# Crop-spraying drone, 30 litres

**Who needs it and why**
- Contractors and growers who spray small, wet or steep fields where a tractor cannot go.
- They need an electric agricultural spraying drone that one person can carry in a pickup, fill, fly and wash.

**Work it must do**
- Carry 30 litres (30 kg) of spray.
- Fly 9 minutes from a full-tank take-off.
- Spray at least 6 l/min over a swath of at least 5 m.
- Full thrust at least 1.7 times the full weight.

**Size and mass**
- At most 40 kg with battery and empty tank.
- Packed for the road: within 1,150 × 1,150 × 900 mm.
- At least 120 mm between the ground and everything above the landing gear.

**Use**
- One person packs it, changes the battery and takes the tank out for washing, all without tools.
- Stands on a 15° side slope with a full tank.
- Survives a landing at twice its full weight on one side.
- Sun, dust, pesticides, liquid fertiliser and hosing down. Electrics to IP56.

**Must fit**
- Our customers' battery pack: 51.8 V, 28 Ah, 10 kg, 134 × 280 × 160 mm. It has a rib 36 mm wide and 92 mm tall, with a latch hole, on each 134 mm side, and contacts underneath.

**Business**
- 2,000 a year.
- Build cost at most €4,500 without battery.
- We have our own machining, sheet metal, welding, tube and assembly shops. Regular suppliers cover castings, forgings, extrusions, composites, every common plastics and rubber process, coatings, motors and electronics.

# The design

## What 70 kg in the air asks for

I size at the brief's limit: 40 kg plus 30 kg of spray, or 687 N.

- **Hover:** 687 / 4 = 172 N a rotor, if there are four.
- **Full thrust:** the structure takes 340 N a rotor.
- **Landing:** 2 × 687 N on one side, so 687 N on each of two legs.

## Choosing the layout

| Question | Chosen | Rejected, and why |
|---|---|---|
| Rotors | Four of 1.14 m; ideal hover power 5.7 kW | Four of 0.91 m need 7.1 kW from the same pack. Six of 0.91 m need 5.8 kW and could survive a lost motor, but add two motors, controllers and arms to the cost |
| Packing | Arms fold sideways past each other | Folded down, arms of 650 mm and more would hit the ground from a frame 455 mm up. Removable arms mean opening power plugs every day |
| Tank | Hangs through the frame | A 500 mm tank below the frame would need a frame over 600 mm up |
| Arm tube | Carbon, 45 × 2 mm | The same tube in aluminium adds about 0.7 kg over four arms |
| Blades | Moulded | Laid-up carbon is stronger, but eight a drone work against the cost aim |

The frame is a rectangle of 60 × 30 × 2.5 mm box beams. One corner fitting serves all four corners, because it can be turned over.

## Arms that pass each other

The corners are 604 mm apart lengthwise and the arms are longer, so folded arms overlap. The front arms therefore fall 10° from the frame's plane and the rear arms rise 10°. In a level frame this would put the rear rotors 235 mm above the front ones. Pitching the frame 11° nose-up brings them within 15 mm. Neighbouring rotor discs clear each other by about 145 mm.

Each arm swings on a 10 mm shoulder bolt set 33 mm beside the tube's axis, which leaves the middle open for leads and hose. A machined face stops the arm, a sprung buckle hooks an eccentric sleeve that takes up play, and a ring pin bars the buckle.

At full thrust on a rear arm:

- **Fold:** 340 N × 0.70 m = 238 N m. As a couple on two bushes 48 mm apart, that is 5.0 kN each, or 42 MPa on 10 × 12 mm.
- **Tube at the root's mouth:** 340 N × 0.605 m / 2,780 mm³ = 74 MPa.
- **Tube at the cross-bolt hole:** about 100 MPa even if the root carried nothing. That leaves out the notch at the hole, so the supplier must confirm the drilled tube's strength.

## Rotor and motor

At 172 N, ideal power is 172 N × 8.3 m/s = 1.43 kW. With an assumed efficiency of 68 % and about 2,740 rpm, the shaft needs 7.3 N m. The bought direct-drive motor gives 7.9 N m continuously and 14 N m at peak. By the same estimate 340 N needs 14.4 N m, so usable thrust stops near 330 N.

A 12 mm shaft runs in two sealed 6001 bearings. Its head lies over the bell and takes the propeller's lift. Each rotor is canted 5° to help yaw. A peg on the motor mount enters a hole in the tube and sets that angle, so the tubes are drilled left- and right-handed.

The blades swing on 8 mm shoulder bolts. The pull is estimated at 8.4 kN at 3,900 rpm, which puts 8,400 / (2 × 50.3) = 83 MPa of shear in the bolt. Bending governs: up to 4,200 N × 6.5 mm / 50.3 mm³ = 543 MPa, against about 1,100 MPa yield in class 12.9.

## From tank to droplets

Two canned pumps face each other across a tee under the tank. Their stators turn magnets on the impellers through a wall, so the pumps need no shaft seal. The liquid passes a flow meter and runs through the rear arms to two spinning discs, about 1.7 m apart in the rotors' wash. Disc speed sets droplet size without a change of nozzle. Check valves stop the tank from siphoning.

## Battery, nose and leads

Hover draws 9,100 W / 51.8 V = 176 A. The battery socket carries 300 A, and 600 A for ten seconds. The pack drops into two flared guides between tank and nose, where it balances the tank. Two plungers latch it and stay back when pulled and turned.

Busbars, power module and connector board sit in a gasketed nose. Each controller gets two 10 mm² leads and a signal cable through beam, corner and arm. A loose coil in the tube supplies the slack for folding.

## Legs

Each side has one bent tube, 25 × 1.5 mm, with two soles 543 mm apart and a raised middle. The legs lean out 11°, so the rear feet stand 472 mm apart. In the one-sided landing the worst section is the bend 241 mm down the rear leg: 687 N × 0.103 m / 614 mm³ = 115 MPa, against about 276 MPa yield. Cross braces hold the legs together.

## Making 2,000 a year

Four arms mean 8,000 of each pod piece, which pays for dies and moulds.

| Pieces | Material | Process and what it asks |
|---|---|---|
| Beams, braces | 6061-T6 | Sawn and drilled; rivet nuts, since 2.5 mm is thin for an M5 thread |
| Corners, arm roots | 6061-T6 | Forged with draft, then milled at the fits |
| Motor mounts, clamps, hubs, bells, spacers, leg sockets | A380 | Die-cast; even walls, draft, machined seats where needed |
| Rotor shafts | Stainless 420 | Turned, hardened, ground |
| Blade plates; buckles | 6061-T6; stainless 304 | Stamped |
| Blades | PPS-GF40 | Moulded round bronze bushes |
| Skids | 6061-T6 | Tube bent soft; one bend radius, 50 mm |
| Guards, tees, straps, battery guides, antenna bases, nozzle brackets and stalks, pump covers | PA6-GF30 | Injection moulded |
| Tank | HDPE | Blown; threaded ends turned and welded on |
| Cap, strainer | PP | Injection moulded |
| Pump tee, inlet, ring nut, nozzle housings | PP-GF30 | Injection moulded |
| Pump cans, impellers | PPS-GF40 | Injection moulded |
| Discs | Acetal | Injection moulded |
| Tray, hood | ASA | Injection moulded; stands sunlight |
| Tank keepers | 5052-H32 | Laser-cut, knob seats milled |

Arm tubes, motor stators and magnets, bearings, controllers, sensors, couplings, seals and screws are bought.

## Assembly and service

1. Bond and screw the frame; set the rivet nuts.
2. Add landing gear, sensors, battery guides, socket and tray.
3. Build each arm aside with its motor, leads and any hose, then hang it in its fork.
4. Lower the tank in, fit its keepers, then the pumps and hoses.
5. Crimp and connect the looms in the open nose, and close the hood.
6. Fit propellers, then the battery.

To remove the tank, the user backs four knobs off two turns, slides two keepers out, parts two self-closing couplings and unplugs the leads. The 280 mm sump passes between beams 310 mm apart.

## Check against the brief

The blade root's pull test and the flutter run set out under the open points are still to do; both hold up the release of the model that follows.

| Target | Verdict |
|---|---|
| 30 litres | To be tested by filling; designed for 30 |
| 9 minutes | To be tested; 9.1 kW × 0.15 h = 1,365 Wh of 1,450 Wh, even if nothing is sprayed |
| 40 kg | To be tested by weighing; estimate 34 kg |
| Thrust 1.7 times weight | To be tested; 4 × 330 / 687 = 1.9 |
| 6 l/min, 5 m swath | To be tested; estimates 7 l/min, with the discs at 4,000 rpm, and 6 m. Missed with the finest droplets, at 8,000 rpm: 2 × 1.7 = 3.4 l/min; 6 l/min there needs stronger disc motors |
| Packed size | To be tested; estimate 970 × 1,010 × 770 mm |
| One person, no tools | No tools: met, as pins, buckles, plungers, knobs and couplings all work by hand. One person: lifting about 24 kg, folded and without battery, is still to be tried |
| 120 mm clearance | Met: about 155 mm, at the rear radio whip |
| 15° slope | Met: atan(236 / 500) = 25°, with the centre of mass about 500 mm up |
| One-sided landing | To be tested; skid tube 115 MPa, cast sockets unproven |
| IP56, chemicals, sun | To be tested |
| Customers' battery | Met for size and rib width, with 0.5 mm play each side. Rib depth, latch hole, contact positions and 4 × 140 = 560 A at full thrust are assumed; the customers must confirm them |
| €4,500 | Not costed; four rotors, moulded blades, castings and shared corners serve it, but every piece must be priced before release |
| 2,000 a year | Not shown: the processes suit it, but machining and assembly hours must be set against our shops' capacity |

These points stay open:

- **Lost motor:** four rotors cannot carry on without one, so the flight controller must brake the other three at once. Counted as 0.3 s of full thrust, they can still add 3 × 330 N / 34 kg × 0.3 s = 9 m/s to an empty drone. The controller must keep it below 10 m and 7 m/s, so that it is thrown about 16 m/s × 2.4 s = 38 m at worst. Its fence must be drawn 50 m from people, to leave room for a slide, which may leave field edges unsprayed. None of these settings is in the model yet, and the buyer has still to say whether such a fall and such edges will do.
- **Blade eye:** an eye 36 mm wide would bear an estimated 115 MPa of the 190 that break it. Aircraft propeller roots are proved at twice their pull, so it would need 2 × 115 / 190 = 1.21 times the section, and at least a tenth more because the stress is an estimate, or 1.33 times. The eye is therefore 44 mm wide, with 400 mm² beside the bush in place of 275, or 1.45 times, at a cost of about 14 g a blade. It grows in width alone, since the folding rear arms clear the front hubs by only a few millimetres. A wider eye crowds its stress at the bore, so the peak falls by less than the section grows, and a pull test at 2 × 8.4 = 16.8 kN must confirm the root. The 190 MPa also leaves out weld lines round the bush, heat and fatigue, which must be worked in before release. The speed controllers are set to go no higher than 3,900 rpm.
- **Flutter:** it is estimated near 4,500 rpm, only 1.15 times the controller's limit. The full blade must run in air behind a screen, to show how far above 3,900 rpm flutter starts; if that is too close, the limit must come down, which costs thrust. Below 2,740 × √1.7 = 3,570 rpm the thrust would miss its target, so the blade must then be stiffened instead.
- **Sealing:** the motors are open to cooling air, so they are bought with epoxy-coated windings. The hood has no screws along its rear edge, so the water jet test should start there; if it leaks, that edge needs screws.

design.py (build123d, millimetres) builds the pieces and their assembly, and ends with product, the parts list, where each made piece names the folder of its shop programs. Its other words: bodies: what moves as one, the first standing still; joins: how the copies of a body hold; joints: a tree, each at 0 in the pose drawn; stops: copies that meet at the end of a range; springs: their two ends; cables: drawn only; order: each copy with the way it comes from, and how far; show: about six seconds of the product at work; bends: pressed aside as the other moves; yearly: how many are made in a year; spec: the ratings, loads, sizes and flows of such a product; drives: what moves each axis; tools: tool points with their payload; balances: it walks, flies, swims or balances; tolerances: datums, sizes and fits that matter, by piece. Part 1 of 4:

FILE: design.py
import functools
import math

from build123d import *


# Frame: an open rectangle of box beams that rises toward the nose (+x)
FRAME_HEIGHT, FRAME_PITCH = 455, 11
CORNER_X, CORNER_Y = 302, 170  # where the beams' centre lines cross
BEAM_W, BEAM_H, BEAM_WALL = 30, 60, 2.5  # wall
SHOULDER, SPIGOT, SPIGOT_PLAY = 30, 30, 0.2  # the play is the bond line of a structural epoxy
LEAD_IN, WAY_EDGE = 1, 1.5  # chamfers at the fits, and where the leads cross the fold
SPIGOT_W, SPIGOT_H, SPIGOT_R = BEAM_W - 2 * (BEAM_WALL + SPIGOT_PLAY), BEAM_H - 2 * (BEAM_WALL + SPIGOT_PLAY), 2.5
SIDE_BEAM, CROSS_BEAM = 2 * (CORNER_X - SHOULDER), 2 * (CORNER_Y - SHOULDER)
BEAM_SCREWS = (9, 22)  # from each end of a beam, above and below
PASSAGE_W, PASSAGE_H, PASSAGE_END = 20, 40, -6  # cable way through each spigot
RIVET_NUT_D, RIVET_NUT_L, RIVET_NUT_HEAD = 7, 9, 9  # M5, countersunk head
LEAD_HOLE_Y, LEAD_HOLE, MAIN_HOLE, HOSE_HOLE_Y, HOSE_HOLE = 82, 40, 32, 80, 25

# Corner fitting and arm root: u runs along the arm, v toward the side that it folds to
ARM_AZIMUTH, ARM_TILT = 62, 10
CORNER_H, FORK_GAP, FORK_END, FORGE_STOCK, FORGE_DRAFT = 80, 60, 63, 1, 3
STOP_U, CROSS_U = 28, 55  # the open stop, and where the tube's axis crosses the frame's plane
PIVOT, PIVOT_D, BUSH_D = (48, 33), 10, 12
CATCH, CATCH_D, CATCH_BOLT, CATCH_BORE = (44, -37.5), 12, (44, -37), 6.2  # an eccentric sleeve, turned until the buckle has no play
CATCH_FLATS = (10, 12)  # across and long, for a spanner
CORNER_WAY, ARM_WAY, ARM_WAY_END, COAX_HOLE = 44, 38, -8, 8
LEG_CIRCLE, LEG_HOLES = 24, 5  # radius and number of M5 holes in both faces of a corner
EYE_R, EYE_H = 14, FORK_GAP - 2.2
TUBE_D, TUBE_WALL, SLEEVE_D, SLEEVE_L, SLEEVE_BORE = 45, 2, 52, 100, 45.3
TUBE_BOLT_U, TUBE_BOLT_SEAT, BOLT_PAD = 125, 28, 18
CRUSH_D, CRUSH_WALL, CRUSH_HOLE = 8, 1, 8.1  # a smooth tube round the cross bolt takes its squeeze and guards the leads
ARM_LENGTH = {1: 650, -1: 705}  # front and rear, from the tube's inner end to the motor's axis
FOLD = {1: 107, -1: 115}
BUCKLE_PIVOT, BUCKLE_SHEET, BUCKLE_INSIDE, BUCKLE_BACK, BUCKLE_SWING = (76, -36.5), 3, 13.6, -54, 18  # pivot past centre, so that load shuts it
LUG_T, LUG_FACE, LUG_END, SPRING_U, SPRING_FLOOR = 12.6, -46, 107.5, 93, -34
SAFETY_PIN, SAFETY_HOLE = (102, -39.6), 5.15  # the pin bars the buckle's tail, and goes in only when the hook is home
SPRING_D, SPRING_WIRE, SPRING_FREE = 8, 1, 26
CLIP_X, CLIP_W, CLIP_WALL, JAW_WALL, JAW_MOUTH, JAW_FLARE, CLIP_SCREWS = 85, 30, 4, 7, 37, 25, (17, -2)
CLIP_JAWS = ((94.7, 65.2), (114.5, -37.1))  # centres of the folded tubes, from the beam's outer face

# Motor pod: x runs out along the arm, the motor's axis is z
POD_RIM = ((-140, 42), (-30, 64), (32, 64), (92, 26))
POD_TOP, POD_BOTTOM, POD_CHINE, POD_EDGE, POD_WALL, DECK = 27, -39, -22, 10, 2.5, 4
ROTOR_CANT = 5
TUBE_END, CLAMP_GAP, CLAMP_EAR, CLAMP_WALL = -88, 0.8, 9, 4.5  # the gap stays open, so the screws' 2 N m all squeeze the tube
PEG_X, PEG_D = -112, 6  # a peg on the mount enters the tube: it sets the cant and keeps the pod on
CLAMP_SCREWS = [(x, y) for x in (-126, -98) for y in (-30, 30)]
GUARD_SCREWS = [(x, s * y) for x, y in ((-38, 36), (52, 22)) for s in (-1, 1)]
CONTROLLER_X, CONTROLLER = -104, (72, 76, 33)
CONTROLLER_SCREWS, CONTROLLER_SEAT, ARM_PLUG = [(-112, -30), (-112, 30)], 6, (10, 25, 14, 3)  # screwed from above, it lifts off its plug
LEAD_SLOT, PHASE_SLOT = (-76, 12, 56), (-48, 10, 30)  # x, width and length of the slots in the deck
LAMP_X, LAMP_D, HOSE_X, HOSE_WAY, LOOP_X, LOOP_WAY = -62, 18, -30, 15, 64, 12

# Motor: heights from the deck
MOTOR_D, MOTOR_TOP, PEDESTAL_TOP = 120, 39, 55
MOTOR_CIRCLE, PILOT_D, PILOT_H = 26.5, 34, 2
STATOR_D, STATOR_BORE, STACK, STATOR_TEETH, AIR_GAP = 111, 76, (6, 28), 36, 0.5
YOKE_BORE, BELL_SEAT = 116, 31
BELL_SPOKES, SPOKE_W, BELL_VENTS, HUB_DRAIN = 8, 8, (28, 51), 6
RING_GROOVES = (9, 25)
SHAFT_D, SHAFT_HEAD, BEARING_D, BEARING_W, BEARINGS = 12, 16, 28, 8, (2, 21)  # 6001 2RS C3
BEARING_SEAT, JOURNAL_D, BELL_PRESS_D = BEARING_D + 0.02, SHAFT_D + 0.01, SHAFT_D + 0.04  # G7, m5 and u7
PRELOAD = (27.6, 23, 0.3, 1.4)  # the upper bearing is bonded in while this wave spring preloads the pair: across, bore, sheet, fitted height
PRELOAD_SEAT = BEARINGS[1] - PRELOAD[3]
CIRCLIP_GROOVE = (11.5, 0.8, 1.9)  # DIN 471, set for 0.2 of end play
RELIEF_D, RELIEF_W, GRIND_STOCK = 11.6, 1, 0.15  # the shaft is hardened and its seats are ground; the wheel runs out under the head
PROP_CIRCLE, PLATE_T, BLADE_WASHER = 15, 4, (24, 8.2, 0.5)
BLADE_PIVOT, BLADE_BOLT, BLADE_ROOT, BLADE_WEB, BLADE_EYE, BLADE_BUSH, BLADE_SWING = 45, 8, 16, 5.8, 22, 14, 90
BLADE_BOSS, BLADE_RIM, BLADE_RAMP, BLADE_RUN_OUT, WEB_TAPER = 25, 6, 15, 42, 1  # the root's boss and rim, the angle and end of the rim's ramp, the web's angle
SPACER_H = BLADE_ROOT + 2 * BLADE_WASHER[2]
# distance from the pivot, leading edge, chord, pitch angle, thickness: a 45 x 12 inch propeller
BLADE_STATIONS = ((28, 21, 42, 0, BLADE_WEB), (60, 25, 60, 8, 5.7), (105, 27, 74, 16, 5.8), (165, 30, 84, 13, 5.8), (260, 27, 73, 8.5, 5.7),
                  (370, 21, 56, 6.3, 5.3), (460, 15, 41, 5, 3.8), (505, 9, 29, 4.5, 2.6), (526, 1, 16, 4, 1.8))
# shares of the chord, and of the thickness there in the neck and in the aerofoil: thick and nose-heavy against flutter
BLADE_SECTION = ((0, 0.8, 0.4), (0.06, 0.94, 0.9), (0.2, 1, 1), (0.45, 1, 0.88), (0.75, 0.96, 0.25), (1, 0.8, 0.12))

# Nozzle: z runs up its stalk from the pivot
NOZZLE_PIVOT, NOZZLE_SWING = (28, -52), 50
TANG_T, TANG_R, DAMPER_T, DAMPER_GAP, CHEEK_T, NOZZLE_PIN = 10, 9, 2, 1.6, 4, 5.2
BRACKET_SCREWS = [(NOZZLE_PIVOT[0] + x, y) for x in (-16, 12) for y in (-15.5, 15.5)]
NOZZLE_TOP, NOZZLE_FLOOR, NOZZLE_D, DISC_Z, DISC_D = -128, -204, 48, -222, 70
NOZZLE_WALL, NOZZLE_SCREWS, CHANNEL_X, SPOUT_TOP, SPOUT_D = 2.2, 28, -18.1, -107, 8
VALVE_D, VALVE_SOCKET, VALVE_TIP = 14, 17, 30  # an 8 mm push-in socket to ISO 14743
NOZZLE_PLUG, PLUG_HOLE, PLUG_L, LIP_SEAL = (-12, 12), 8, 18, (9, 2)
WEEP_X, WEEP_D = 18, 3  # drains the motor's room, on the side that is low when the nozzle is swung
HOSE_D, BARB_D, BARB_L = 11, 9, 14  # hose 8 x 11
DISC_MOTOR, DISC_SHAFT, DISC_MOTOR_SCREWS = (24, 60), 5, 8.5

# Landing gear: each skid lies in a plane that leans outward; x along the frame, y up the plane
SKID_D, SKID_WALL, SKID_BEND, SKID_LEAN = 25, 1.5, 50, 11
SLEEVE_WALL, FOOT_SLIT, FOOT_L, FOOT_X = 3.5, 3, 50, (-345, 188)
RAKE = {1: 0, -1: math.degrees(math.atan(math.tan(math.radians(360 / LEG_HOLES)) * math.sin(math.radians(SKID_LEAN))))}
LEG_L = {1: 365, -1: 241}
SOLE_X, RIDGE_X, RIDGE_RISE = (-430, -280, 116, 280), (-187, 50), 90
SKID_DRAIN, SKID_DRAIN_X = 5, (-313, 156)  # under each sole, for water that runs down the legs
SOCKET_L, SOCKET_STOP, SOCKET_FLANGE = {1: 52, -1: 65}, 16, (62, 6)  # the slit is as long under either flange
PINCH_X, PINCH_UP, PINCH_EAR = 20, 9, 8  # the bolt from the leg's axis and the collar's mouth, each ear's face from the slit's middle; tightened to 2.5 N m
PINCH_Z = {end: PINCH_UP - length for end, length in SOCKET_L.items()}
BRACE_D, BRACE_AT, BRACE_SHORT, TEE_BOLTS, TEE_SEAT = 20, {1: 168, -1: 134}, 18, (-19, 32), 14
STRAP_W, STRAP_SPAN, STRAP_EAR, STRAP_PITCH = 14, 21, 4, 40
RADAR, WHIP_Y, RADAR_Y, LEG_RADAR_AT = (66, 60, 30), {1: -140, -1: 128}, {1: -30, -1: -10}, 228

# Tank, in the frame's coordinates: corners of its facets on the left side
TANK_WALL, TANK_EDGE, TANK_SEAT, TANK_HALF, TANK_WAIST = 3, 18, 32.5, 194, 140
TANK_FRONT, TANK_NOTCH = 135, (46, 150, 92)
TANK_TAIL, TANK_TAIL_TOP, TANK_HIP, TANK_SHOULDER = (-294, 132, 100), (-258, 128, 205), (-196, 194, 88), (-168, 184, 178)
TANK_CROWN, TANK_BROW, TANK_CHEEK = (-170, 70, 248), (112, 122, 192), (135, 186, 138)
SUMP_REAR, SUMP_FRONT, SUMP_CHINE, SUMP_HEEL, SUMP_TOE = -150, 74, -125, (-122, 104, -180), (40, 98, -208)
SUMP_FLUTE = (-45, -86, 22, 64, 5)  # x, z, width, height and depth
NECK_X, NECK_D, NECK_FOOT, NECK_TOP, CAP_D, CAP_H = -85, 130, 250, 283, 145, 32
OUTLET_X, OUTLET_D, OUTLET_END = 18, 44, -230
COLLAR_L, COLLAR_WALL, SPUD_L, SPUD_WALL, FITTING_PITCH = 30, 9, 16, 5, 3  # the threaded ends are turned and welded on, not blown
CAP_PITCH, COLLAR_PILOT = 4, (124.5, 6.5)  # M130 x 4: the cap is off in under four turns
GROOVE, KEEPER, KEEPER_SCREWS = (69.5, 22, 13), (66, 52, 3), (-62, 20)  # the right keeper is the left one turned round
KEEPER_SLIDE, KNOB_SEAT = 12, (12, 1)  # the knobs sit in seats, so a keeper slides only when both are two turns out
PAD_X, PAD = -45, (160, 24, 6)
LEVEL_AT, LEVEL_D, LEVEL_STEM = (-45, -150), 16, 12

# Pumps: y runs across the aircraft through both of them
TEE_Z, CASING, CASING_D, PUMP_END, COVER_WALL, PUMP_SCREWS = OUTLET_END - 36, (48, 68), 52, 122, 2.4, 30
PUMP_OUTLET, INLET_TOP = (57, 15, 48), 26  # y, z and end of each spout; top of the tee's socket
SEAL_BORE, SEAL_GLAND, SEAL_LEAD, SEAL_LEAD_ANGLE = 46, 3, 2, 18  # the O-ring lies behind a lead-in to ISO 3601-2, and goes in greased
SEAL_SEAT = CASING[1] - SEAL_LEAD - SEAL_GLAND
SPINDLE, CAN_FLOOR, IMPELLER_D, IMPELLER_BORE, HUB_FLAT = (59, 99), 96, 36.4, 8, 5.6  # a shoulder screw 5 x 40
THRUST_D, THRUST_T, PUMP_BUSH_L = 11, 1.5, 8  # ceramic thrust ring and flanged carbon bushes
DRAIN_D, DRAIN_BOSS, DRAIN_Z, DRAIN_END, DRAIN_GAP = 12, 20, -2.5, 26, 1.6
METER_X, METER, METER_SCREWS = -118, (44, 30, 56), (-43, 43)
COUPLING_D, COUPLING_L = 19, 44

# Battery and its socket, in the frame's coordinates
BATTERY_X, BATTERY_HALF, BATTERY_Z = (146, 280), 140, (-40, 120)
GUIDE_X, GUIDE_SCREWS, RIB_W, RIB_Z = 205, (-18, 18), 36, (-26, 66)
GUIDE_WALL, GUIDE_DEPTH, GUIDE_PLAY, GUIDE_TOP, GUIDE_FLARE = 3, 14, (0.5, 0.8), 86, 6  # play lengthwise and across
LATCH_Z, LATCH_D, LATCH_PITCH, LATCH_L, LATCH_PIN = 54, 12, 1.5, 20, 6  # index plungers M12 x 1.5 that stay back when pulled and turned
SOCKET_TOP, SOCKET_SCREWS = 20, (-55, 55)

# Nose: x runs forward from the front beam, z up from the seam between tray and hood
BAY_Z, BAY_DIP = 35, 14
BAY_RIM = ((0, 128), (110, 128), (215, 88), (255, 40))
BAY_WALL, BAY_EDGE, BAY_LIP, TRAY_DEPTH, HOOD_H, NOSE_LEAN = 2.5, 14, 4, 72, 73, 30
FOAM_T, BAY_GASKET = 2, 1.4  # closed-cell gaskets, free and squeezed
HOOD_SCREWS = [(x, s * y) for x, y in ((55, 134), (165, 113.5), (242, 65)) for s in (-1, 1)]
TRAY_SCREWS = [(y, z) for y in (-46, 46) for z in (-18, 18)]  # on the front beam
TRAY_RIB_Y, TRAY_RIB = 54, ((0, -14), (8, -14), (44, -56), (176, -56), (176, -72), (0, -72))
BARS, BAR, BAR_SCREWS = ((88, -49), (116, -31)), (15, 190, 6), (-55, 55)  # minus and plus
LUGS_Y, LUG_SCREWS = (-88, -76, 76, 88, 0, 30), (5, 5, 5, 5, 6, 5)  # four controllers, battery, power module
LEAD_LUG, MAIN_LUG = (6, 5, 10, 1.2), (10.5, 6, 15, 3)  # lead, screw, width and thickness of the palm
BOARD_AT, BOARD, BOARD_HOLES = (112, -9), (140, 120, 1.6), [(x, y) for x in (-63, 63) for y in (-53, 53)]
PLUG_X, PLUG_Y, PLUG_PITCH = -43, 47, 15  # seven sockets along each side of the board
PLUGS = {1: ("front left arm", "rear left arm", "compass", "ground radar", "level switch", "left nozzle", "left pump"),
         -1: ("front right arm", "rear right arm", "rear radar", "front radar", "flow meter", "right nozzle", "right pump")}
SPRAY_INLET, AVIONICS_INLET, CAMERA_PLUG, BATTERY_PLUG, MODULE_PLUGS = (61, -6), (50, 16), (36, -25), (-62, -26), ((-54, 0), (-62, 27))
STANDOFF_L, POWER_X, POWER, POWER_SCREWS = 45, 158, (40, 64, 24), (-37, 37)
POWER_WINDOW, POWER_FINS, POWER_POSTS = (32, 56), 20, 9  # the module's fins stand out through the floor
MODULE, MODULE_Y, MODULE_SCREWS = (56, 32, 16), (-18, 18), (-22, 22)
FLOOR_HOLES, FLOOR_HOLE, BREATHER_AT = ((45, -30), (45, 30)), 25, (45, 0)
UNIT_HOLE = 15  # passes the plug of the camera or the puck
PUCK_X, PUCK, PUCK_SCREWS, RTK, RTK_BASE = 46, (58, 66), (-18, 18), (38, 55), 22
CAMERA_Z, CAMERA, CAMERA_SCREWS = -34, (34, 58, 22), (-19, 19)

# Corners of the mouldings: inside, half of a wall or of a rib; outside, a wall more where there is room
WALL_R, RIB_R, OUTER_R = 1.5, 1, 3

BASE = (Align.CENTER, Align.CENTER, Align.MIN)
CUT = Mode.SUBTRACT
PITCH = {2.5: 0.45, 3: 0.5, 4: 0.7, 5: 0.8, 6: 1, 8: 1.25, 12: 1.75}
sin, cos, tan = (lambda a, f=f: f(math.radians(a)) for f in (math.sin, math.cos, math.tan))


def ring(radius, count, start=0):
    return [(radius * cos(start + 360 * k / count), radius * sin(start + 360 * k / count)) for k in range(count)]


def aim(origin, way, across=None):
    return Location(Plane(origin=origin, x_dir=across, z_dir=way))


def profile(points):
    """A half section of (radius, height) points, to be revolved about z; a third number rounds that corner."""
    section = Face(Wire.make_polygon([(r, 0, z) for r, z, *_ in points]))
    for r, z, radius in (point for point in points if len(point) == 3):
        section = section.fillet_2d(radius, section.vertices().sort_by_distance((r, 0, z))[:1])
    return section


def post(d, z0, z1, draft=0.0):
    """A round boss or pin that is d across at z0 and narrows by its draft toward z1."""
    place, high = Plane((0, 0, z0), z_dir=(0, 0, z1 - z0)), abs(z1 - z0)
    return Solid.make_cone(d / 2, d / 2 - high * tan(draft), high, place) if draft else Solid.make_cylinder(d / 2, high, place)


def boss(d, top, foot, root):
    """A round boss that is d across at its top, with a degree of draft and a fillet into the wall that it stands on."""
    r, sunk = d / 2 + abs(top - foot) * tan(1), foot + math.copysign(0.5, foot - top)
    return Solid.revolve(profile([(0, top), (d / 2, top), (r, foot, root), (r + root + 0.5, foot), (r + root + 0.5, sunk), (0, sunk)]), 360, Axis.Z)


def slab(x0, x1, y0, y1, z0, z1, draft=0.0):
    """A block or rib that has these sides at z0 and narrows by its draft toward z1."""
    less = abs(z1 - z0) * tan(draft)
    return Solid.make_loft([Wire.make_polygon([(x0 + e, y0 + e, z), (x1 - e, y0 + e, z), (x1 - e, y1 - e, z), (x0 + e, y1 - e, z)]) for e, z in ((0, z0), (less, z1))], True)


def tapped(d, depth):
    """A blind tapped hole down from z = 0: the thread, three pitches of core hole and the drill's point."""
    core, end = (d - PITCH[d]) / 2, depth + 3 * PITCH[d]
    return Solid.revolve(profile([(0, 0), (d / 2, 0), (d / 2, -depth), (core, -depth), (core, -end), (0, -end - core / tan(59))]), 360, Axis.Z)


def creases(body, where):
    """The sharp edges of a body whose middles lie where this says."""
    sides = {}
    for face in body.faces():
        for edge in face.edges():
            sides.setdefault(edge, []).append(face.normal_at(edge @ 0.5))
    return [edge for edge, normals in sides.items() if len(normals) == 2 and normals[0].get_angle(normals[1]) > 30 and where(edge @ 0.5)]


def facet(a, b, c):
    """The plane through three corners on the left side of a body, looking outward."""
    normal = (Vector(b) - a).cross(Vector(c) - a)
    return a, normal * math.copysign(1, normal.Y)


def leaning(rim, z, leans, way):
    """Planes through the edges of half an outline at height z, each leaning inward toward +z or -z."""
    corners = [(rim[0][0], 0), *rim, (rim[-1][0], 0)]
    outs = [Vector(a[1] - b[1], b[0] - a[0]).normalized() for a, b in zip(corners, corners[1:])]
    return [((*a, z), out * cos(lean) + Vector(0, 0, way * sin(lean))) for a, out, lean in zip(corners, outs, leans) if lean is not None]


def faceted(facets, edge, wall=0.0):
    """A body within these planes and their mirror images, all edges rounded; with a wall, the room inside it."""
    with BuildPart() as body:
        Box(1200, 1200, 1200)
        for point, normal in facets:
            point, normal = Vector(point), Vector(normal).normalized()
            for side in (1, -1) if abs(normal.Y) > 1e-6 else (1,):
                at = point - normal * edge
                split(bisect_by=Plane((at.X, side * at.Y, at.Z), z_dir=(normal.X, side * normal.Y, normal.Z)), keep=Keep.BOTTOM)
        offset(amount=edge - wall, kind=Kind.ARC)
    return body.part


# ---------------------------------------------------------------- frame

def beam_holes(name):
    """Each hole of a beam that lies along x: where it starts, the way in, its diameter."""
    half, top, flank = (SIDE_BEAM if name in ("left", "right") else CROSS_BEAM) / 2, BEAM_H / 2, BEAM_W / 2
    holes = [((end * (half - d), 0, up * top), (0, 0, -up), 5.5) for end in (-1, 1) for d in BEAM_SCREWS for up in (-1, 1)]
    if name == "front":  # the -y face of a cross beam looks forward
        holes += [((s * LEAD_HOLE_Y, -flank, 0), (0, 1, 0), LEAD_HOLE) for s in (-1, 1)] + [((0, s * flank, 0), (0, -s, 0), MAIN_HOLE) for s in (-1, 1)]
        holes += [((y, -flank, z), (0, 1, 0), RIVET_NUT_D) for y, z in TRAY_SCREWS] + [((y, flank, 0), (0, -1, 0), RIVET_NUT_D) for y in SOCKET_SCREWS]
    elif name == "rear":
        holes += [((s * HOSE_HOLE_Y, -flank, 0), (0, 1, 0), HOSE_HOLE) for s in (-1, 1)]
    else:
        out = 1 if name == "left" else -1
        holes += [((CLIP_X - h * sin(ARM_TILT), out * flank, h * cos(ARM_TILT)), (0, -out, 0), RIVET_NUT_D) for h in CLIP_SCREWS]
        holes += [((GUIDE_X, -out * flank, z), (0, out, 0), RIVET_NUT_D) for z in GUIDE_SCREWS]
        holes += [((x, 0, -top), (0, 0, 1), RIVET_NUT_D) for x in (*(out * at for at in KEEPER_SCREWS), *(METER_X + d for d in METER_SCREWS if out < 0))]
    return holes


def beam(name, length):
    with BuildPart() as part:
        with BuildSketch(Plane.YZ):
            RectangleRounded(BEAM_W, BEAM_H, BEAM_WALL)
            Rectangle(BEAM_W - 2 * BEAM_WALL, BEAM_H - 2 * BEAM_WALL, mode=CUT)
        extrude(amount=length / 2, both=True)
        for at, way, d in beam_holes(name):
            with Locations(aim(at, way)):
                Cylinder(d / 2, 2 * BEAM_WALL, align=BASE, mode=CUT)
                if d == RIVET_NUT_D:
                    add(post(RIVET_NUT_HEAD, 0, BEAM_WALL, 45), mode=CUT)
    return part.part


def make_left_beam():
    return beam("left", SIDE_BEAM)


def make_right_beam():
    return beam("right", SIDE_BEAM)


def make_front_beam():
    return beam("front", CROSS_BEAM)


def make_rear_beam():
    return beam("rear", CROSS_BEAM)


ALONG_ARM = Rot(0, 0, ARM_AZIMUTH)
SPIGOTS = (aim((0, 0, 0), (-1, 0, 0), (0, 1, 0)), aim((0, 0, 0), (0, -1, 0), (1, 0, 0)))  # z runs out along each beam


def uv(u, v):
    return u * cos(ARM_AZIMUTH) - v * sin(ARM_AZIMUTH), u * sin(ARM_AZIMUTH) + v * cos(ARM_AZIMUTH)


@functools.cache
def corner_forging():
    top, back = CORNER_H / 2 + FORGE_STOCK, SHOULDER + 3.5
    with BuildPart() as part:
        with BuildSketch() as plan:  # both flanks run square into the stop face
            Polygon((-back, -17), (-17, -back), (21, -back), (31, 0), uv(STOP_U - 5, -45), uv(54, -50), uv(54, -5), uv(FORK_END + 1, 22), uv(FORK_END + 1, 48), uv(35, 48), uv(STOP_U + 4, 34), (-back, 19), align=None)
            fillet(plan.vertices(), 6)
        extrude(amount=top, both=True, taper=FORGE_DRAFT)
        for spigot in SPIGOTS:
            with BuildSketch():
                with Locations(spigot.position + Plane(spigot).z_dir * (SHOULDER + SPIGOT / 2 - 4)):
                    RectangleRounded(SPIGOT + 14, SPIGOT_W + 7, 5, rotation=90 * SPIGOTS.index(spigot))
            extrude(amount=SPIGOT_H / 2 + 1.5, both=True, taper=FORGE_DRAFT)
        for up in (-1, 1):  # a pocket in each lug of the fork
            with BuildSketch(Plane.XY.offset(up * top)):
                with Locations(uv(40, -5)):
                    RectangleRounded(17, 44, 6, rotation=ARM_AZIMUTH)
            extrude(amount=4.5, dir=(0, 0, -up), taper=30, mode=CUT)
    return part.part


def make_corner_fitting():
    top = CORNER_H / 2
    with BuildPart() as part:
        add(corner_forging())
        Box(300, 300, CORNER_H, mode=Mode.INTERSECT)
        for spigot in SPIGOTS:
            with BuildSketch(Plane(spigot).offset(SHOULDER)):
                Rectangle(76, 100)
                RectangleRounded(SPIGOT_W, SPIGOT_H, SPIGOT_R, mode=CUT)
            extrude(amount=SPIGOT + 10, mode=CUT)
            with Locations(spigot):
                add(slab(-20, 20, -40, 40, SHOULDER + SPIGOT, 80), mode=CUT)
            chamfer(part.faces().sort_by(Axis((0, 0, 0), Plane(spigot).z_dir))[-1].edges(), LEAD_IN)
        for spigot in SPIGOTS:
            with BuildSketch(Plane(spigot).offset(PASSAGE_END)):
                SlotOverall(PASSAGE_H, PASSAGE_W, rotation=90)
            extrude(amount=80, mode=CUT)
            with Locations(*[Pos(Plane(spigot).z_dir * (SHOULDER + d)) for d in BEAM_SCREWS]):
                Cylinder(2.5, BEAM_H, mode=CUT)
        with Locations(ALONG_ARM):
            add(slab(STOP_U, 80, -60, 60, -FORK_GAP / 2, FORK_GAP / 2), mode=CUT)
            add(Rot(0, 90, 0) * post(CORNER_WAY, ARM_WAY_END, STOP_U), mode=CUT)
            add(Rot(0, 90, 0) * post(CORNER_WAY + 2 * WAY_EDGE, STOP_U, STOP_U - 2 * WAY_EDGE, 45), mode=CUT)
            add(Rot(0, 90, 0) * slab(-FORK_GAP / 2, FORK_GAP / 2, -60, 60, FORK_END - 2 * LEAD_IN, FORK_END + 3, -45), mode=CUT)
        for at, d in ((uv(*PIVOT), PIVOT_D), (uv(*CATCH_BOLT), CATCH_BORE), ((0, 0), COAX_HOLE)):
            with Locations(at):
                Cylinder(d / 2, CORNER_H, mode=CUT)
        with Locations(uv(*PIVOT)):
            add([post(PIVOT_D + LEAD_IN, up * top, up * (top - 2), 45) for up in (-1, 1)], mode=CUT)
        with Locations(*[aim((x, y, up * top), (0, 0, up)) for x, y in ring(LEG_CIRCLE, LEG_HOLES, 90) for up in (-1, 1)]):
            add(tapped(5, 12), mode=CUT)
    return part.part


def tube_axis(hand):
    """z runs out along the tube from its inner end; a left root tilts it toward -z of its corner, a right one toward +z."""
    return aim((CROSS_U, 0, 0), (cos(ARM_TILT), 0, -hand * sin(ARM_TILT)), (0, 1, 0))


def root_levels(hand):
    """Heights of the tube's axis beside the eye, at the stop face and at the cross bolt."""
    return [-hand * (u - CROSS_U) * tan(ARM_TILT) for u in (PIVOT[0], STOP_U, TUBE_BOLT_U)]


@functools.cache
def root_forging(hand):
    eye_level, _, bolt_level = root_levels(hand)
    with BuildPart() as part:
        with Locations(tube_axis(hand)):
            add(Solid.revolve(profile([(0, -42), (SLEEVE_D / 2, -42), (SLEEVE_D / 2, SLEEVE_L + 15), (0, SLEEVE_L + 15)]), 360, Axis.Z))
        for u, out in ((STOP_U - 3, -1), (CROSS_U + SLEEVE_L + 6, 1)):  # drafted ends
            for up in (-1, 1):
                split(bisect_by=Plane((u, 0, -hand * (u - CROSS_U) * tan(ARM_TILT)), z_dir=(out * cos(4), 0, up * sin(4))), keep=Keep.BOTTOM)
        for up in (-1, 1):
            high = EYE_H / 2 + FORGE_STOCK - up * eye_level
            for z, r in ((eye_level, EYE_R + 1), (eye_level + up * high, EYE_R + 1 - high * tan(FORGE_DRAFT + 0.2))):
                with BuildSketch(Plane.XY.offset(z)):
                    with Locations((PIVOT[0], (PIVOT[1] + 12) / 2)):
                        SlotCenterToCenter(PIVOT[1] - 12, 2 * r, rotation=90)
            loft(ruled=True)
            with Locations((TUBE_BOLT_U, 0, bolt_level)):  # pads for the cross bolt
                add(post(BOLT_PAD, 0, up * (TUBE_BOLT_SEAT + FORGE_STOCK), FORGE_DRAFT + 0.2))
        with BuildSketch() as plan:  # the buckle's lug
            Polygon((62, -15), (68, LUG_FACE), (LUG_END - 8, LUG_FACE), (LUG_END, LUG_FACE + 3), (LUG_END + 4, -15), align=None)
            fillet(plan.vertices(), 4)
        extrude(amount=LUG_T / 2, both=True, taper=FORGE_DRAFT)
    return part.part


def arm_root(hand):
    _, stop_level, bolt_level = root_levels(hand)
    with BuildPart() as part:
        add(root_forging(hand))
        with Locations(tube_axis(hand)):
            add(post(SLEEVE_D + 2, SLEEVE_L, SLEEVE_L + 16), mode=CUT)
            add(post(SLEEVE_BORE, 0, SLEEVE_L), mode=CUT)
            add(post(SLEEVE_BORE + 2 * LEAD_IN, SLEEVE_L, SLEEVE_L - 2 * LEAD_IN, 45), mode=CUT)
            add(post(ARM_WAY, -45, 0), mode=CUT)
        add(slab(0, STOP_U, -40, 40, -40, 40), mode=CUT)
        with Locations(aim((STOP_U, 0, stop_level), (1, 0, 0))):
            add(post(ARM_WAY + 2 * WAY_EDGE, 0, 2 * WAY_EDGE, 45), mode=CUT)
        for up in (-1, 1):
            add(slab(0, 80, -40, 60, up * EYE_H / 2, up * 40), mode=CUT)
            with Locations(PIVOT):  # lead-in for the bush
                add(post(BUSH_D + 2, up * EYE_H / 2, up * (EYE_H / 2 - 2), 45), mode=CUT)
            with Locations((TUBE_BOLT_U, 0, bolt_level)):
                add(post(BOLT_PAD - 2, up * TUBE_BOLT_SEAT, up * 32), mode=CUT)
        for at, d in ((PIVOT, BUSH_D), (BUCKLE_PIVOT, 6.1), (SAFETY_PIN, SAFETY_HOLE), ((TUBE_BOLT_U, 0), CRUSH_HOLE)):
            with Locations(at):
                Cylinder(d / 2, 100, mode=CUT)
        with Locations(aim((SPRING_U, SPRING_FLOOR, 0), (0, -1, 0))):
            add([post(SPRING_D + 0.5, 0, 14), post(SPRING_D + 0.5, 0, -2.5, 59)], mode=CUT)
    return part.part


def make_left_arm_root():
    return arm_root(1)


def make_right_arm_root():
    return arm_root(-1)


def make_crush_tube():
    with BuildPart() as part:
        Cylinder(CRUSH_D / 2, 2 * TUBE_BOLT_SEAT)
        Cylinder(CRUSH_D / 2 - CRUSH_WALL, 2 * TUBE_BOLT_SEAT, mode=CUT)
    return part.part


CATCH_L, CATCH_THROW = FORK_GAP - 0.08, CATCH_BOLT[1] - CATCH[1]  # its bolt springs the fork shut on it


def make_catch_sleeve():
    with BuildPart() as part:
        Cylinder(CATCH_D / 2, CATCH_L)
        chamfer(part.edges().filter_by(GeomType.CIRCLE), 0.4)
        with Locations((0, CATCH_THROW)):
            Cylinder(CATCH_BORE / 2, CATCH_L, mode=CUT)
        with PolarLocations(CATCH_FLATS[0] / 2, 2):
            add(slab(0, CATCH_D, -CATCH_D, CATCH_D, CATCH_L / 2 - CATCH_FLATS[1], CATCH_L), mode=CUT)
    return part.part


# A cheek of the buckle, from its back inward: the heel rests on the root when the arm is folded, and a ramp lifts the hook over the catch
HOOK_U, THROAT_V = CATCH[0] - CATCH_D / 2 - 0.02, CATCH[1] - CATCH_D / 2 - 0.1
BUCKLE_WEB = (STOP_U + 1, 130)
BUCKLE_CHEEK = ((BUCKLE_WEB[1], BUCKLE_BACK + BUCKLE_SHEET), (BUCKLE_WEB[1], -45), (88, -41), (83, -29), (68, -29), (62, -26.1), (56, -26.1), (53, THROAT_V), (HOOK_U, THROAT_V),
                (HOOK_U, -33.5), (35, -33.5), (BUCKLE_WEB[0], THROAT_V), (BUCKLE_WEB[0], BUCKLE_BACK + BUCKLE_SHEET))


def make_buckle():
    t, inside = BUCKLE_SHEET, BUCKLE_INSIDE / 2
    with BuildPart() as part:
        with BuildSketch(Plane.YZ.offset(BUCKLE_WEB[0])):
            with Locations((BUCKLE_BACK + 10, 0)):
                RectangleRounded(20 + 2 * t, 2 * (inside + t), 2 * t)
                RectangleRounded(20, 2 * inside, t, mode=CUT)
            with Locations((BUCKLE_BACK + t + 20, 0)):
                Rectangle(40, 40, mode=CUT)
        extrude(amount=BUCKLE_WEB[1] - BUCKLE_WEB[0])
        with BuildSketch(Plane.XY.offset(inside), Plane.XY.offset(-inside - t)):
            Polygon(*BUCKLE_CHEEK, align=None)
            with Locations(BUCKLE_PIVOT):
                Circle(3.1, mode=CUT)
        extrude(amount=t, dir=(0, 0, 1))
    return part.part


def make_buckle_spring():
    with BuildPart() as part:
        Cylinder(SPRING_D / 2, SPRING_FLOOR - BUCKLE_BACK, align=BASE)
        Cylinder(SPRING_D / 2 - SPRING_WIRE, SPRING_FLOOR - BUCKLE_BACK, align=BASE, mode=CUT)
    return part.part


def arm_tube(k):
    """Roll-wrapped carbon tube, ordered cut to length with ground ends and jig-drilled for cross bolt and peg."""
    length, own = ARM_LENGTH[ARMS[k][0]] + TUBE_END, TUBES[k].inverse()
    with BuildPart() as part:
        add(post(TUBE_D, 0, length))
        add(post(TUBE_D - 2 * TUBE_WALL, 0, length), mode=CUT)
        add(own * HINGES[k] * Pos(TUBE_BOLT_U, 0) * post(CRUSH_HOLE, -60, 60), mode=CUT)
        add(own * PODS[k] * Pos(PEG_X, 0) * post(PEG_D + 0.1, 0, TUBE_D), mode=CUT)
    return part.part


def make_arm_clip():
    """Two jaws of Shore 64 D on a web, each holding about 60 N; x runs out from the beam and z along the folded arms."""
    half, bore = CLIP_W / 2, TUBE_D / 2 + 0.6
    with BuildPart() as part:
        with BuildSketch(Plane.XY.offset(-half)):
            Polygon((0, -27), (CLIP_JAWS[1][0] - 14, CLIP_JAWS[1][1] - 20), (CLIP_JAWS[1][0] - 8, CLIP_JAWS[1][1] + 23), (62, 0), (CLIP_JAWS[0][0] - 8, CLIP_JAWS[0][1] - 23),
                    (CLIP_JAWS[0][0] - 14, CLIP_JAWS[0][1] + 20), (0, 27), align=None)
        extrude(amount=3, dir=(0, 0, 1))
        add(slab(-2, CLIP_WALL + 0.1, -28, 28, -half, half, 0.6))
        split(bisect_by=Plane.YZ)
        for (x, y), up in zip(CLIP_JAWS, (1, -1)):
            with BuildSketch(Plane.XY.offset(-half)):
                Polygon(*[(0, up * 27), (x - 14, y + up * 20), (x - 14, y + up * 15), (0, up * 22.5)][::-up], align=None)
            extrude(amount=CLIP_W, dir=(0, 0, 1), taper=0.6)
            with Locations((x, y)):
                add(post(2 * (bore + JAW_WALL), -half, half, 0.6))
                add(post(2 * bore, -half, half, -0.6), mode=CUT)
                add(slab(0, 40, -JAW_MOUTH / 2, JAW_MOUTH / 2, -half, half, -0.6), mode=CUT)
                for lip in (-1, 1):
                    add(Pos(17, lip * JAW_MOUTH / 2) * Rot(0, 0, lip * JAW_FLARE) * slab(-2, 20, *sorted((0, -8 * lip)), -half, half, -0.6), mode=CUT)
        with Locations(*[aim((0, y, 0), (1, 0, 0)) for y in CLIP_SCREWS]):
            add(post(5.5, 0, CLIP_WALL + 0.2), mode=CUT)
    return part.part


# ---------------------------------------------------------------- motor pod

@functools.cache
def mount_body(wall=0.0):
    return faceted([*leaning(POD_RIM, 0, [2] * 5, 1), ((0, 0, POD_TOP), (0, 0, 1)), ((0, 0, -20), (0, 0, -1))], POD_EDGE, wall)


@functools.cache
def guard_body(wall=0.0):
    chines = leaning([(x, y - 0.8) for x, y in POD_RIM], POD_CHINE, [42] * 5, -1)
    return faceted([*leaning(POD_RIM, 0, [2] * 5, -1), *chines, ((0, 0, POD_BOTTOM), (0, 0, -1)), ((0, 0, 20), (0, 0, 1))], POD_EDGE, wall)


@functools.cache
def mount_casting():
    under, roof = POD_TOP - DECK, POD_TOP - 1
    with BuildPart() as part:
        add(post(2 * MOTOR_CIRCLE + 26, under, roof, -10))
        for x in sorted({x for x, y in CLAMP_SCREWS}):  # saddles for the tube
            add(slab(x - 2.5, x + 2.5, -70, 70, 0, roof, -1.5))
        add(slab(TUBE_END, TUBE_END + 2.5, -70, 70, 0, roof, -1.5))
        for side in (-1, 1):  # ribs from the saddles to the nose carry the thrust
            add(slab(TUBE_END + 1, GUARD_SCREWS[-1][0], side * 33 - 1, side * 33 + 1, 8, roof, -1.5))
            add(slab(CLAMP_SCREWS[0][0], CLAMP_SCREWS[-1][0], side * 13 - 1.5, side * 13 + 1.5, 15, roof, -1.5))  # and these spread the clamp's load along the tube
        add(slab(GUARD_SCREWS[-1][0] - 1, GUARD_SCREWS[-1][0] + 1, -70, 70, 14, roof, -1.5))
        for spots, d, z in ((CLAMP_SCREWS, 10, 0), (GUARD_SCREWS, 8.5, 0), (CONTROLLER_SCREWS, 10, POD_TOP - 12), ([(PEG_X, 0)], PEG_D + 4, 20)):
            with Locations(*spots):
                add(post(d, z, roof, -1.5))
        add(mount_body(1), mode=Mode.INTERSECT)
        add(mount_body() - mount_body(POD_WALL))
        split(bisect_by=Plane.XY)
        with Locations(Rot(0, 90, 0)):
            add(post(TUBE_D, -150, TUBE_END), mode=CUT)
            add(post(TUBE_D - 2 * TUBE_WALL - 2, TUBE_END, TUBE_END + 6), mode=CUT)
        with Locations((PEG_X, 0)):
            add(post(PEG_D, TUBE_D / 2 + 0.5, TUBE_D / 2 - TUBE_WALL, 2))
        for x, w, length in (LEAD_SLOT, PHASE_SLOT):
            with BuildSketch(Plane.XY.offset(POD_TOP)):
                with Locations((x, 0)):
                    SlotOverall(length, w, rotation=90)
            extrude(amount=DECK + 1, dir=(0, 0, -1), taper=-3, mode=CUT)
        add(post(PILOT_D - 1, POD_TOP, under, -3), mode=CUT)
        with Locations(*CLAMP_SCREWS):  # cored from both ends
            add([post(3.9, 0, 12, 2), post(7.5, POD_TOP, 18.5, 3)], mode=CUT)
    return part.part


def make_motor_mount():
    with BuildPart() as part:
        add(mount_casting())
        add(post(PILOT_D + 0.05, POD_TOP, 20), mode=CUT)
        with PolarLocations(MOTOR_CIRCLE, 8):  # the motor's screws, and drains between them
            add(post(5.5, POD_TOP, 20), mode=CUT)
        with Locations(*CONTROLLER_SCREWS):
            add(post(5, POD_TOP, 10), mode=CUT)
        for spots, d, depth in ((CLAMP_SCREWS, 5, 12), (GUARD_SCREWS, 4, 11)):
            with Locations(*[aim((x, y, 0), (0, 0, -1)) for x, y in spots]):
                add(tapped(d, depth), mode=CUT)
    return part.part


def make_tube_clamp():
    x0, x1 = CLAMP_SCREWS[0][0] - 6, CLAMP_SCREWS[-1][0] + 6
    with BuildPart() as part:
        add(Rot(0, 90, 0) * post(TUBE_D + 2 * CLAMP_WALL, x0 - 1, x1 + 1))
        add(slab(x0 - 1, x1 + 1, -40, 40, -CLAMP_GAP, -CLAMP_GAP - CLAMP_WALL))
        for x in (x0, x1):  # a deep ear under each screw
            add(slab(x - 12, x + 12, -40, 40, -CLAMP_GAP, -CLAMP_GAP - CLAMP_EAR, 3))
        with BuildSketch(Plane.XY.offset(-CLAMP_GAP)):
            with Locations(((x0 + x1) / 2, 0)):
                RectangleRounded(x1 - x0, 73, 6)
        extrude(amount=30, dir=(0, 0, -1), taper=1.5, mode=Mode.INTERSECT)
        add(Rot(0, 90, 0) * post(TUBE_D, x0 - 1, x1 + 1), mode=CUT)
        with Locations(*CLAMP_SCREWS):
            add(post(5.5, -CLAMP_GAP, -CLAMP_GAP - CLAMP_EAR, -3), mode=CUT)
            add(post(9.2, -CLAMP_GAP - CLAMP_EAR, -30, -3), mode=CUT)
    return part.part


def guard_wells():
    return [Pos(x, y) * post(8.5, -3, POD_BOTTOM - 1, -1) for x, y in GUARD_SCREWS]


def make_motor_guard():
    with BuildPart() as part:
        with Locations(*GUARD_SCREWS):
            add(post(12.5, 0, POD_BOTTOM, -1))
        with Locations(*BRACKET_SCREWS):
            add(post(7, POD_BOTTOM + 12, POD_BOTTOM, -1))
        for x in sorted({x for x, y in BRACKET_SCREWS}):  # ribs take a knock on the nozzle out to the walls
            add(slab(x - 0.7, x + 0.7, -70, 70, POD_BOTTOM + 11, POD_BOTTOM, -1))
        add(guard_body(1), mode=Mode.INTERSECT)
        add(guard_body() - guard_body(POD_WALL))
        split(bisect_by=Plane.XY, keep=Keep.BOTTOM)
        add(Rot(0, 90, 0) * post(TUBE_D + 0.6, -150, -130), mode=CUT)
        add(guard_wells(), mode=CUT)
        with Locations(*GUARD_SCREWS):
            add(post(4.5, 0, -3), mode=CUT)
        with Locations(*BRACKET_SCREWS):
            add(post(2.9, POD_BOTTOM, POD_BOTTOM + 12, 0.5), mode=CUT)
        for at, d in (((LAMP_X, 0), LAMP_D), ((HOSE_X, 0), HOSE_WAY), ((LOOP_X, 0), LOOP_WAY), ((NOZZLE_PIVOT[0], 28), 4)):  # the last three drain the pod too
            with Locations(at):
                add(post(d, POD_BOTTOM, POD_BOTTOM + POD_WALL), mode=CUT)
    return part.part


@functools.cache
def hub_casting():
    r, top = STATOR_BORE / 2, BEARINGS[1] + BEARING_W
    with BuildPart() as part:
        revolve(profile([(13.4, -PILOT_H - 0.5), (17.5, -PILOT_H - 0.5), (17.7, -0.5), (r + 2.4, -0.5), (r + 2.6, 4), (r + 2.4, STACK[0] + 0.5), (r + 1, STACK[0] + 0.5), (r + 0.5, STACK[1]), (r - 2.4, STACK[1]),
                         (r - 3.4, 4), (18, 4), (17, top + 0.5), (13.4, top + 0.5), (13, PRELOAD_SEAT + 0.5), (11.7, PRELOAD_SEAT + 0.5), (11.2, 9.5), (12.8, 9.5)]), Axis.Z)
        with PolarLocations(MOTOR_CIRCLE, 4, 45):
            add(post(10, 12, 3, -2))
            add(slab(-10, 10, -1.5, 1.5, 10, 3, -2))
            add(post(3.8, -0.5, 12, 2.5), mode=CUT)
        with PolarLocations(MOTOR_CIRCLE, 4):  # rain that the vents let in drains through the pod
            add([post(HUB_DRAIN, 2, z, -3) for z in (-1, 5)], mode=CUT)
    return part.part


def make_stator_hub():
    r, seat, top = STATOR_BORE / 2, BEARING_SEAT / 2, BEARINGS[1] + BEARING_W
    with BuildPart() as part:
        add(hub_casting())
        revolve(profile([(0, -5), (50, -5), (50, 0), (PILOT_D / 2, 0), (PILOT_D / 2, 0.5 - PILOT_H), (PILOT_D / 2 - 0.5, -PILOT_H), (seat + 0.5, -PILOT_H), (seat, 0.5 - PILOT_H), (seat, BEARINGS[0] + BEARING_W),
                         (12, BEARINGS[0] + BEARING_W), (12, PRELOAD_SEAT), (seat, PRELOAD_SEAT), (seat, top - 0.5), (seat + 0.5, top), (25, top), (25, 35), (0, 35)]), Axis.Z, mode=CUT)
        revolve(profile([(r, STACK[0]), (r + 2, STACK[0]), (r + 2, -1), (50, -1), (50, 30), (r - 0.5, 30), (r - 0.5, STACK[1]), (r, STACK[1] - 0.5)]), Axis.Z, mode=CUT)
        with PolarLocations(MOTOR_CIRCLE, 4, 45):
            add(post(5, 0, 12), mode=CUT)
    return part.part


@functools.cache
def bell_casting():
    r, lip = MOTOR_D / 2, STACK[1] + 0.5
    with BuildPart() as part:
        revolve(profile([(5.2, lip), (9.5, lip), (10.3, PEDESTAL_TOP - 4), (18.5, PEDESTAL_TOP - 4), (19.3, MOTOR_TOP - 2.5), (r - 7, MOTOR_TOP - 2.5), (r - 4.8, MOTOR_TOP - 5), (r - 4.4, lip), (r - 1.5, lip),
                         (r - 1.4, BELL_SEAT - 0.5), (r + 0.7, BELL_SEAT - 0.5), (r + 0.5, MOTOR_TOP - 2), (r - 1.5, MOTOR_TOP), (24, MOTOR_TOP), (22.3, MOTOR_TOP + 2), (21.8, PEDESTAL_TOP + 0.5), (4.5, PEDESTAL_TOP + 0.5)]), Axis.Z)
        with PolarLocations(PROP_CIRCLE, 4, 45):
            add(slab(-6.5, 5.5, -3.2, 3.2, PEDESTAL_TOP - 14, PEDESTAL_TOP - 2, -2))
            add(post(3.2, PEDESTAL_TOP + 0.5, PEDESTAL_TOP - 7, 2.5), mode=CUT)
        with BuildSketch(Plane.XY.offset(MOTOR_TOP)) as vents:
            Circle(BELL_VENTS[1])
            Circle(BELL_VENTS[0], mode=CUT)
            with PolarLocations(r / 2, BELL_SPOKES, 180 / BELL_SPOKES):
                Rectangle(r, SPOKE_W, mode=CUT)
            fillet(vents.vertices(), 3)
        extrude(amount=3, dir=(0, 0, -1), taper=-3, mode=CUT)
        with PolarLocations(0, BELL_SPOKES, 180 / BELL_SPOKES):  # a rib under each spoke: air comes in under the magnet ring, passes the windings and leaves by the vents
            add(slab(20.5, r - 4, -1, 1, MOTOR_TOP - 5.5, MOTOR_TOP - 1, -3))
    return part.part


def make_rotor_bell():
    r, foot = MOTOR_D / 2, BEARINGS[1] + BEARING_W
    with BuildPart() as part:
        add(bell_casting())
        revolve(profile([(YOKE_BORE / 2, 20), (65, 20), (65, 45), (r, 45), (r, BELL_SEAT), (YOKE_BORE / 2, BELL_SEAT)]), Axis.Z, mode=CUT)
        revolve(profile([(0, 20), (15, 20), (15, foot + 1), (8.25, foot + 1), (8.25, foot), (SHAFT_D / 2, foot), (SHAFT_D / 2, PEDESTAL_TOP - 0.6), (SHAFT_D / 2 + 0.6, PEDESTAL_TOP), (30, PEDESTAL_TOP), (30, 60), (0, 60)]), Axis.Z, mode=CUT)
        with PolarLocations(PROP_CIRCLE, 4, 45):
            add(post(4, PEDESTAL_TOP - 15, PEDESTAL_TOP), mode=CUT)
    return part.part

# (radius, height): circlip groove, bearing journal, press seat for the bell, relief, and a head that centres the propeller
SHAFT = ((0, -1.5), (JOURNAL_D / 2 - 0.5, -1.5), (JOURNAL_D / 2, -1), (JOURNAL_D / 2, CIRCLIP_GROOVE[1]), *((CIRCLIP_GROOVE[0] / 2, z) for z in CIRCLIP_GROOVE[1:]), (JOURNAL_D / 2, CIRCLIP_GROOVE[2]),
         (JOURNAL_D / 2, BELL_SEAT), (BELL_PRESS_D / 2, BELL_SEAT + 1), (BELL_PRESS_D / 2, PEDESTAL_TOP - RELIEF_W), (RELIEF_D / 2, PEDESTAL_TOP - RELIEF_W), (RELIEF_D / 2, PEDESTAL_TOP),
         (SHAFT_HEAD / 2, PEDESTAL_TOP), (SHAFT_HEAD / 2, PEDESTAL_TOP + 6.5), (SHAFT_HEAD / 2 - 0.5, PEDESTAL_TOP + 7), (0, PEDESTAL_TOP + 7))


def make_rotor_shaft():
    with BuildPart() as part:
        revolve(profile(SHAFT), Axis.Z)
    return part.part


PLATE_OUTLINE = ((-BLADE_PIVOT - 15, -14), (0, -24), (BLADE_PIVOT + 15, -14), (BLADE_PIVOT + 15, 14), (0, 24), (-BLADE_PIVOT - 15, 14))
PLATE_CORNERS = (12, 60, 12, 12, 60, 12)
PLATE_HOLES = [((0, 0), SHAFT_HEAD + 0.2), *((at, 4.5) for at in ring(PROP_CIRCLE, 4, 45)), *((at, BLADE_BOLT + 0.1) for at in ring(BLADE_PIVOT, 2))]


def make_blade_plate():
    with BuildPart() as part:
        with BuildSketch() as plan:
            Polygon(*PLATE_OUTLINE, align=None)
            for corner, r in zip(PLATE_OUTLINE, PLATE_CORNERS):
                fillet(plan.vertices().sort_by_distance(corner)[0], r)
            for at, d in PLATE_HOLES:
                with Locations(at):
                    Circle(d / 2, mode=CUT)
        extrude(amount=PLATE_T)
    return part.part


def make_hub_spacer():
    """Its four horns stop the folded blades."""
    reach = BLADE_PIVOT - BLADE_EYE - 0.05
    with BuildPart() as part:
        with BuildSketch():
            RectangleRounded(2 * reach, 38, 3)
        extrude(amount=SPACER_H, taper=1.5)
        with Locations(*ring(BLADE_PIVOT, 2)):
            add(post(2 * BLADE_EYE + 5, 0, SPACER_H, -2), mode=CUT)
        add(post(SHAFT_HEAD + 0.3, 0, SPACER_H, -2.5), mode=CUT)
        with PolarLocations(PROP_CIRCLE, 4, 45):
            add(post(4.4, 0, SPACER_H, -2.5), mode=CUT)
        with BuildSketch():
            with Locations(*ring(14.5, 2)):
                SlotOverall(12, 4, rotation=90)
            with Locations(*[(x, y) for x in (-17.5, 17.5) for y in (-13.5, 13.5)], *ring(13.5, 2, 90)):
                Circle(2)
        extrude(amount=SPACER_H, taper=-2.5, mode=CUT)
    return part.part


def blade_lines(station, hand):
    """Upper face, camber line and lower face of one section, from the leading edge back."""
    x, lead, chord, pitch, thick = station
    shares = [(s, aerofoil if pitch else neck) for s, neck, aerofoil in BLADE_SECTION]
    spots = [(lead - s * chord, (lead - s * chord) * tan(pitch) + 0.12 * chord * s * (1 - s) * bool(pitch), max(share * thick, 1.1)) for s, share in shares]
    return [[Vector(x, hand * y, z + up * t / 2) for y, z, t in spots] for up in (1, 0, -1)]


def blade_pocket():
    """Cores one face of the root down to a web that thickens into the neck."""
    with BuildPart() as part:
        with BuildSketch(Plane.XY.offset(BLADE_ROOT / 2)):
            Circle(BLADE_EYE - BLADE_RIM)
            Rectangle(BLADE_RUN_OUT, 2 * (BLADE_EYE - BLADE_RIM), align=(Align.MIN, Align.CENTER))
        extrude(amount=BLADE_ROOT / 2, dir=(0, 0, -1), taper=1)
        add(post(BLADE_BOSS, BLADE_ROOT / 2, 0, -1), mode=CUT)
        split(bisect_by=Plane((BLADE_STATIONS[0][0], 0, BLADE_WEB / 2), z_dir=(-sin(WEB_TAPER), 0, cos(WEB_TAPER))))
        fillet(part.faces().sort_by(Axis.Z)[0].edges(), RIB_R)
    return part.part


def blade(hand):
    """Moulded round its bush; blades are paired by mass, and each propeller is balanced."""
    sections = []
    for station in BLADE_STATIONS:
        upper, _, lower = blade_lines(station, hand)
        curves = [Edge.make_spline(line, parameters=[0, 0.08, 0.22, 0.46, 0.75, 1]) for line in (upper, lower)]
        sections.append(Wire([curves[0], Edge.make_line(upper[-1], lower[-1]), curves[1], Edge.make_line(lower[0], upper[0])]))
    with BuildPart() as part:
        with BuildSketch():
            Circle(BLADE_EYE)
            Rectangle(BLADE_RUN_OUT, 2 * BLADE_EYE, align=(Align.MIN, Align.CENTER))
        extrude(amount=BLADE_ROOT / 2, both=True, taper=1)
        add([blade_pocket(), Rot(180, 0, 0) * blade_pocket()], mode=CUT)
        for up in (-1, 1):  # the rim runs out into the neck without a step
            split(bisect_by=Plane((BLADE_WASHER[0] / 2 + 1, 0, up * BLADE_ROOT / 2), z_dir=(sin(BLADE_RAMP), 0, up * cos(BLADE_RAMP))), keep=Keep.BOTTOM)
        add(Solid.make_loft(sections))
        Cylinder(BLADE_BUSH / 2, BLADE_ROOT, mode=CUT)
    return part.part


def make_anticlockwise_blade():
    return blade(1)


def make_clockwise_blade():
    return blade(-1)


# ---------------------------------------------------------------- nozzles

CHEEK_IN = TANG_T / 2 + DAMPER_GAP


def bracket_moulding():
    (x, z), under = NOZZLE_PIVOT, NOZZLE_PIVOT[1] + TANG_R
    with BuildPart() as part:
        with BuildSketch(Plane.XY.offset(POD_BOTTOM)):
            with Locations((x - 2, 0)):
                RectangleRounded(38, 41, 5)
        extrude(amount=POD_BOTTOM - under, dir=(0, 0, -1), taper=2)
        with BuildSketch(Plane.XZ):
            with Locations((x, z)):
                Circle(7.5)
                Polygon((-7.5, 0), (7.5, 0), (9, TANG_R), (-9, TANG_R), align=None)
        cheeks = extrude(amount=CHEEK_IN + 2 * CHEEK_T, both=True, mode=Mode.PRIVATE)
        for side in (-1, 1):
            add(cheeks & slab(x - 12, x + 12, *sorted((side * (CHEEK_IN - 0.1), side * (CHEEK_IN + CHEEK_T + 0.1))), under, z - 8, 0.6))
        with Locations(*BRACKET_SCREWS):
            add(post(3.9, POD_BOTTOM, under, -1), mode=CUT)
    return part.part


def cross_drilled(moulding, x, z):
    with BuildPart() as part:
        add(moulding)
        with Locations(aim((x, 0, z), (0, 1, 0))):
            Cylinder(NOZZLE_PIN / 2, 30, mode=CUT)
    return part.part


def make_nozzle_bracket():
    return cross_drilled(bracket_moulding(), *NOZZLE_PIVOT)


def nozzle_flange(z, thick):
    with BuildPart() as part:
        with BuildSketch(Plane.XY.offset(z)):
            Circle(NOZZLE_D / 2 + 1)
            with PolarLocations(NOZZLE_SCREWS - 3, 3):
                SlotOverall(15, 9)
        extrude(amount=abs(thick), dir=(0, 0, thick), taper=2)
    return part.part


def stalk_moulding():
    """A hollow stem that closes the housing; two flats on its tang stop the swing."""
    r = TANG_R - 0.05
    turned = lambda x: (x * cos(NOZZLE_SWING) - r * sin(NOZZLE_SWING), x * sin(NOZZLE_SWING) + r * cos(NOZZLE_SWING))
    with BuildPart() as part:
        stem = post(22, NOZZLE_TOP + 3, 10, 0.55)
        add(stem.split(Plane.XY.offset(-14), keep=Keep.BOTTOM))
        add(nozzle_flange(NOZZLE_TOP, 3))
        with BuildSketch(Plane.XZ):
            with BuildLine():
                Polyline(turned(0), turned(-4), (-9.7, -15.5), (8, -15.5), (7, r), (0, r))
                RadiusArc((0, r), turned(0), -r)
            make_face()
        add(extrude(amount=TANG_T, both=True, mode=Mode.PRIVATE) & slab(-12, 12, -TANG_T / 2 - 0.16, TANG_T / 2 + 0.16, -15.5, 10, 0.6) & stem)
        add([post(17.3, NOZZLE_TOP, -17, 0.6), slab(-4.8, 4.8, -2.7, 2.7, -18, 5, 0.6)], mode=CUT)
        for spots, d in ((ring(NOZZLE_SCREWS, 3), 3.3), ([(CHANNEL_X, 0)], SPOUT_D + 1), ([NOZZLE_PLUG], PLUG_HOLE)):
            with Locations(*spots):
                add(post(d, NOZZLE_TOP, NOZZLE_TOP + 3), mode=CUT)
    return part.part


def make_nozzle_stalk():
    return cross_drilled(stalk_moulding(), 0, 0)


CHANNEL_ENDS = (SPOUT_TOP, NOZZLE_FLOOR - 3 - RIB_R)  # a core pin from each meets the other halfway


def housing_room():
    """The motor's room, less the channel that runs down its wall."""
    r, high = NOZZLE_D / 2 - NOZZLE_WALL, NOZZLE_TOP - NOZZLE_FLOOR
    with BuildPart() as part:
        revolve(profile([(0, NOZZLE_FLOOR), (r - 0.9, NOZZLE_FLOOR), (r, NOZZLE_TOP), (0, NOZZLE_TOP)]), Axis.Z)
        with BuildSketch(Plane.XY.offset(NOZZLE_TOP)):
            SlotCenterPoint((-r, 0), (CHANNEL_X, 0), SPOUT_D + 0.6)
        extrude(amount=high, dir=(0, 0, -1), taper=-0.55, mode=CUT)
        fillet(creases(part.part, lambda at: NOZZLE_FLOOR + 1 < at.Z < NOZZLE_TOP - 1), WALL_R)
        fillet(part.faces().sort_by(Axis.Z)[0].edges(), NOZZLE_WALL / 2)
    return part.part
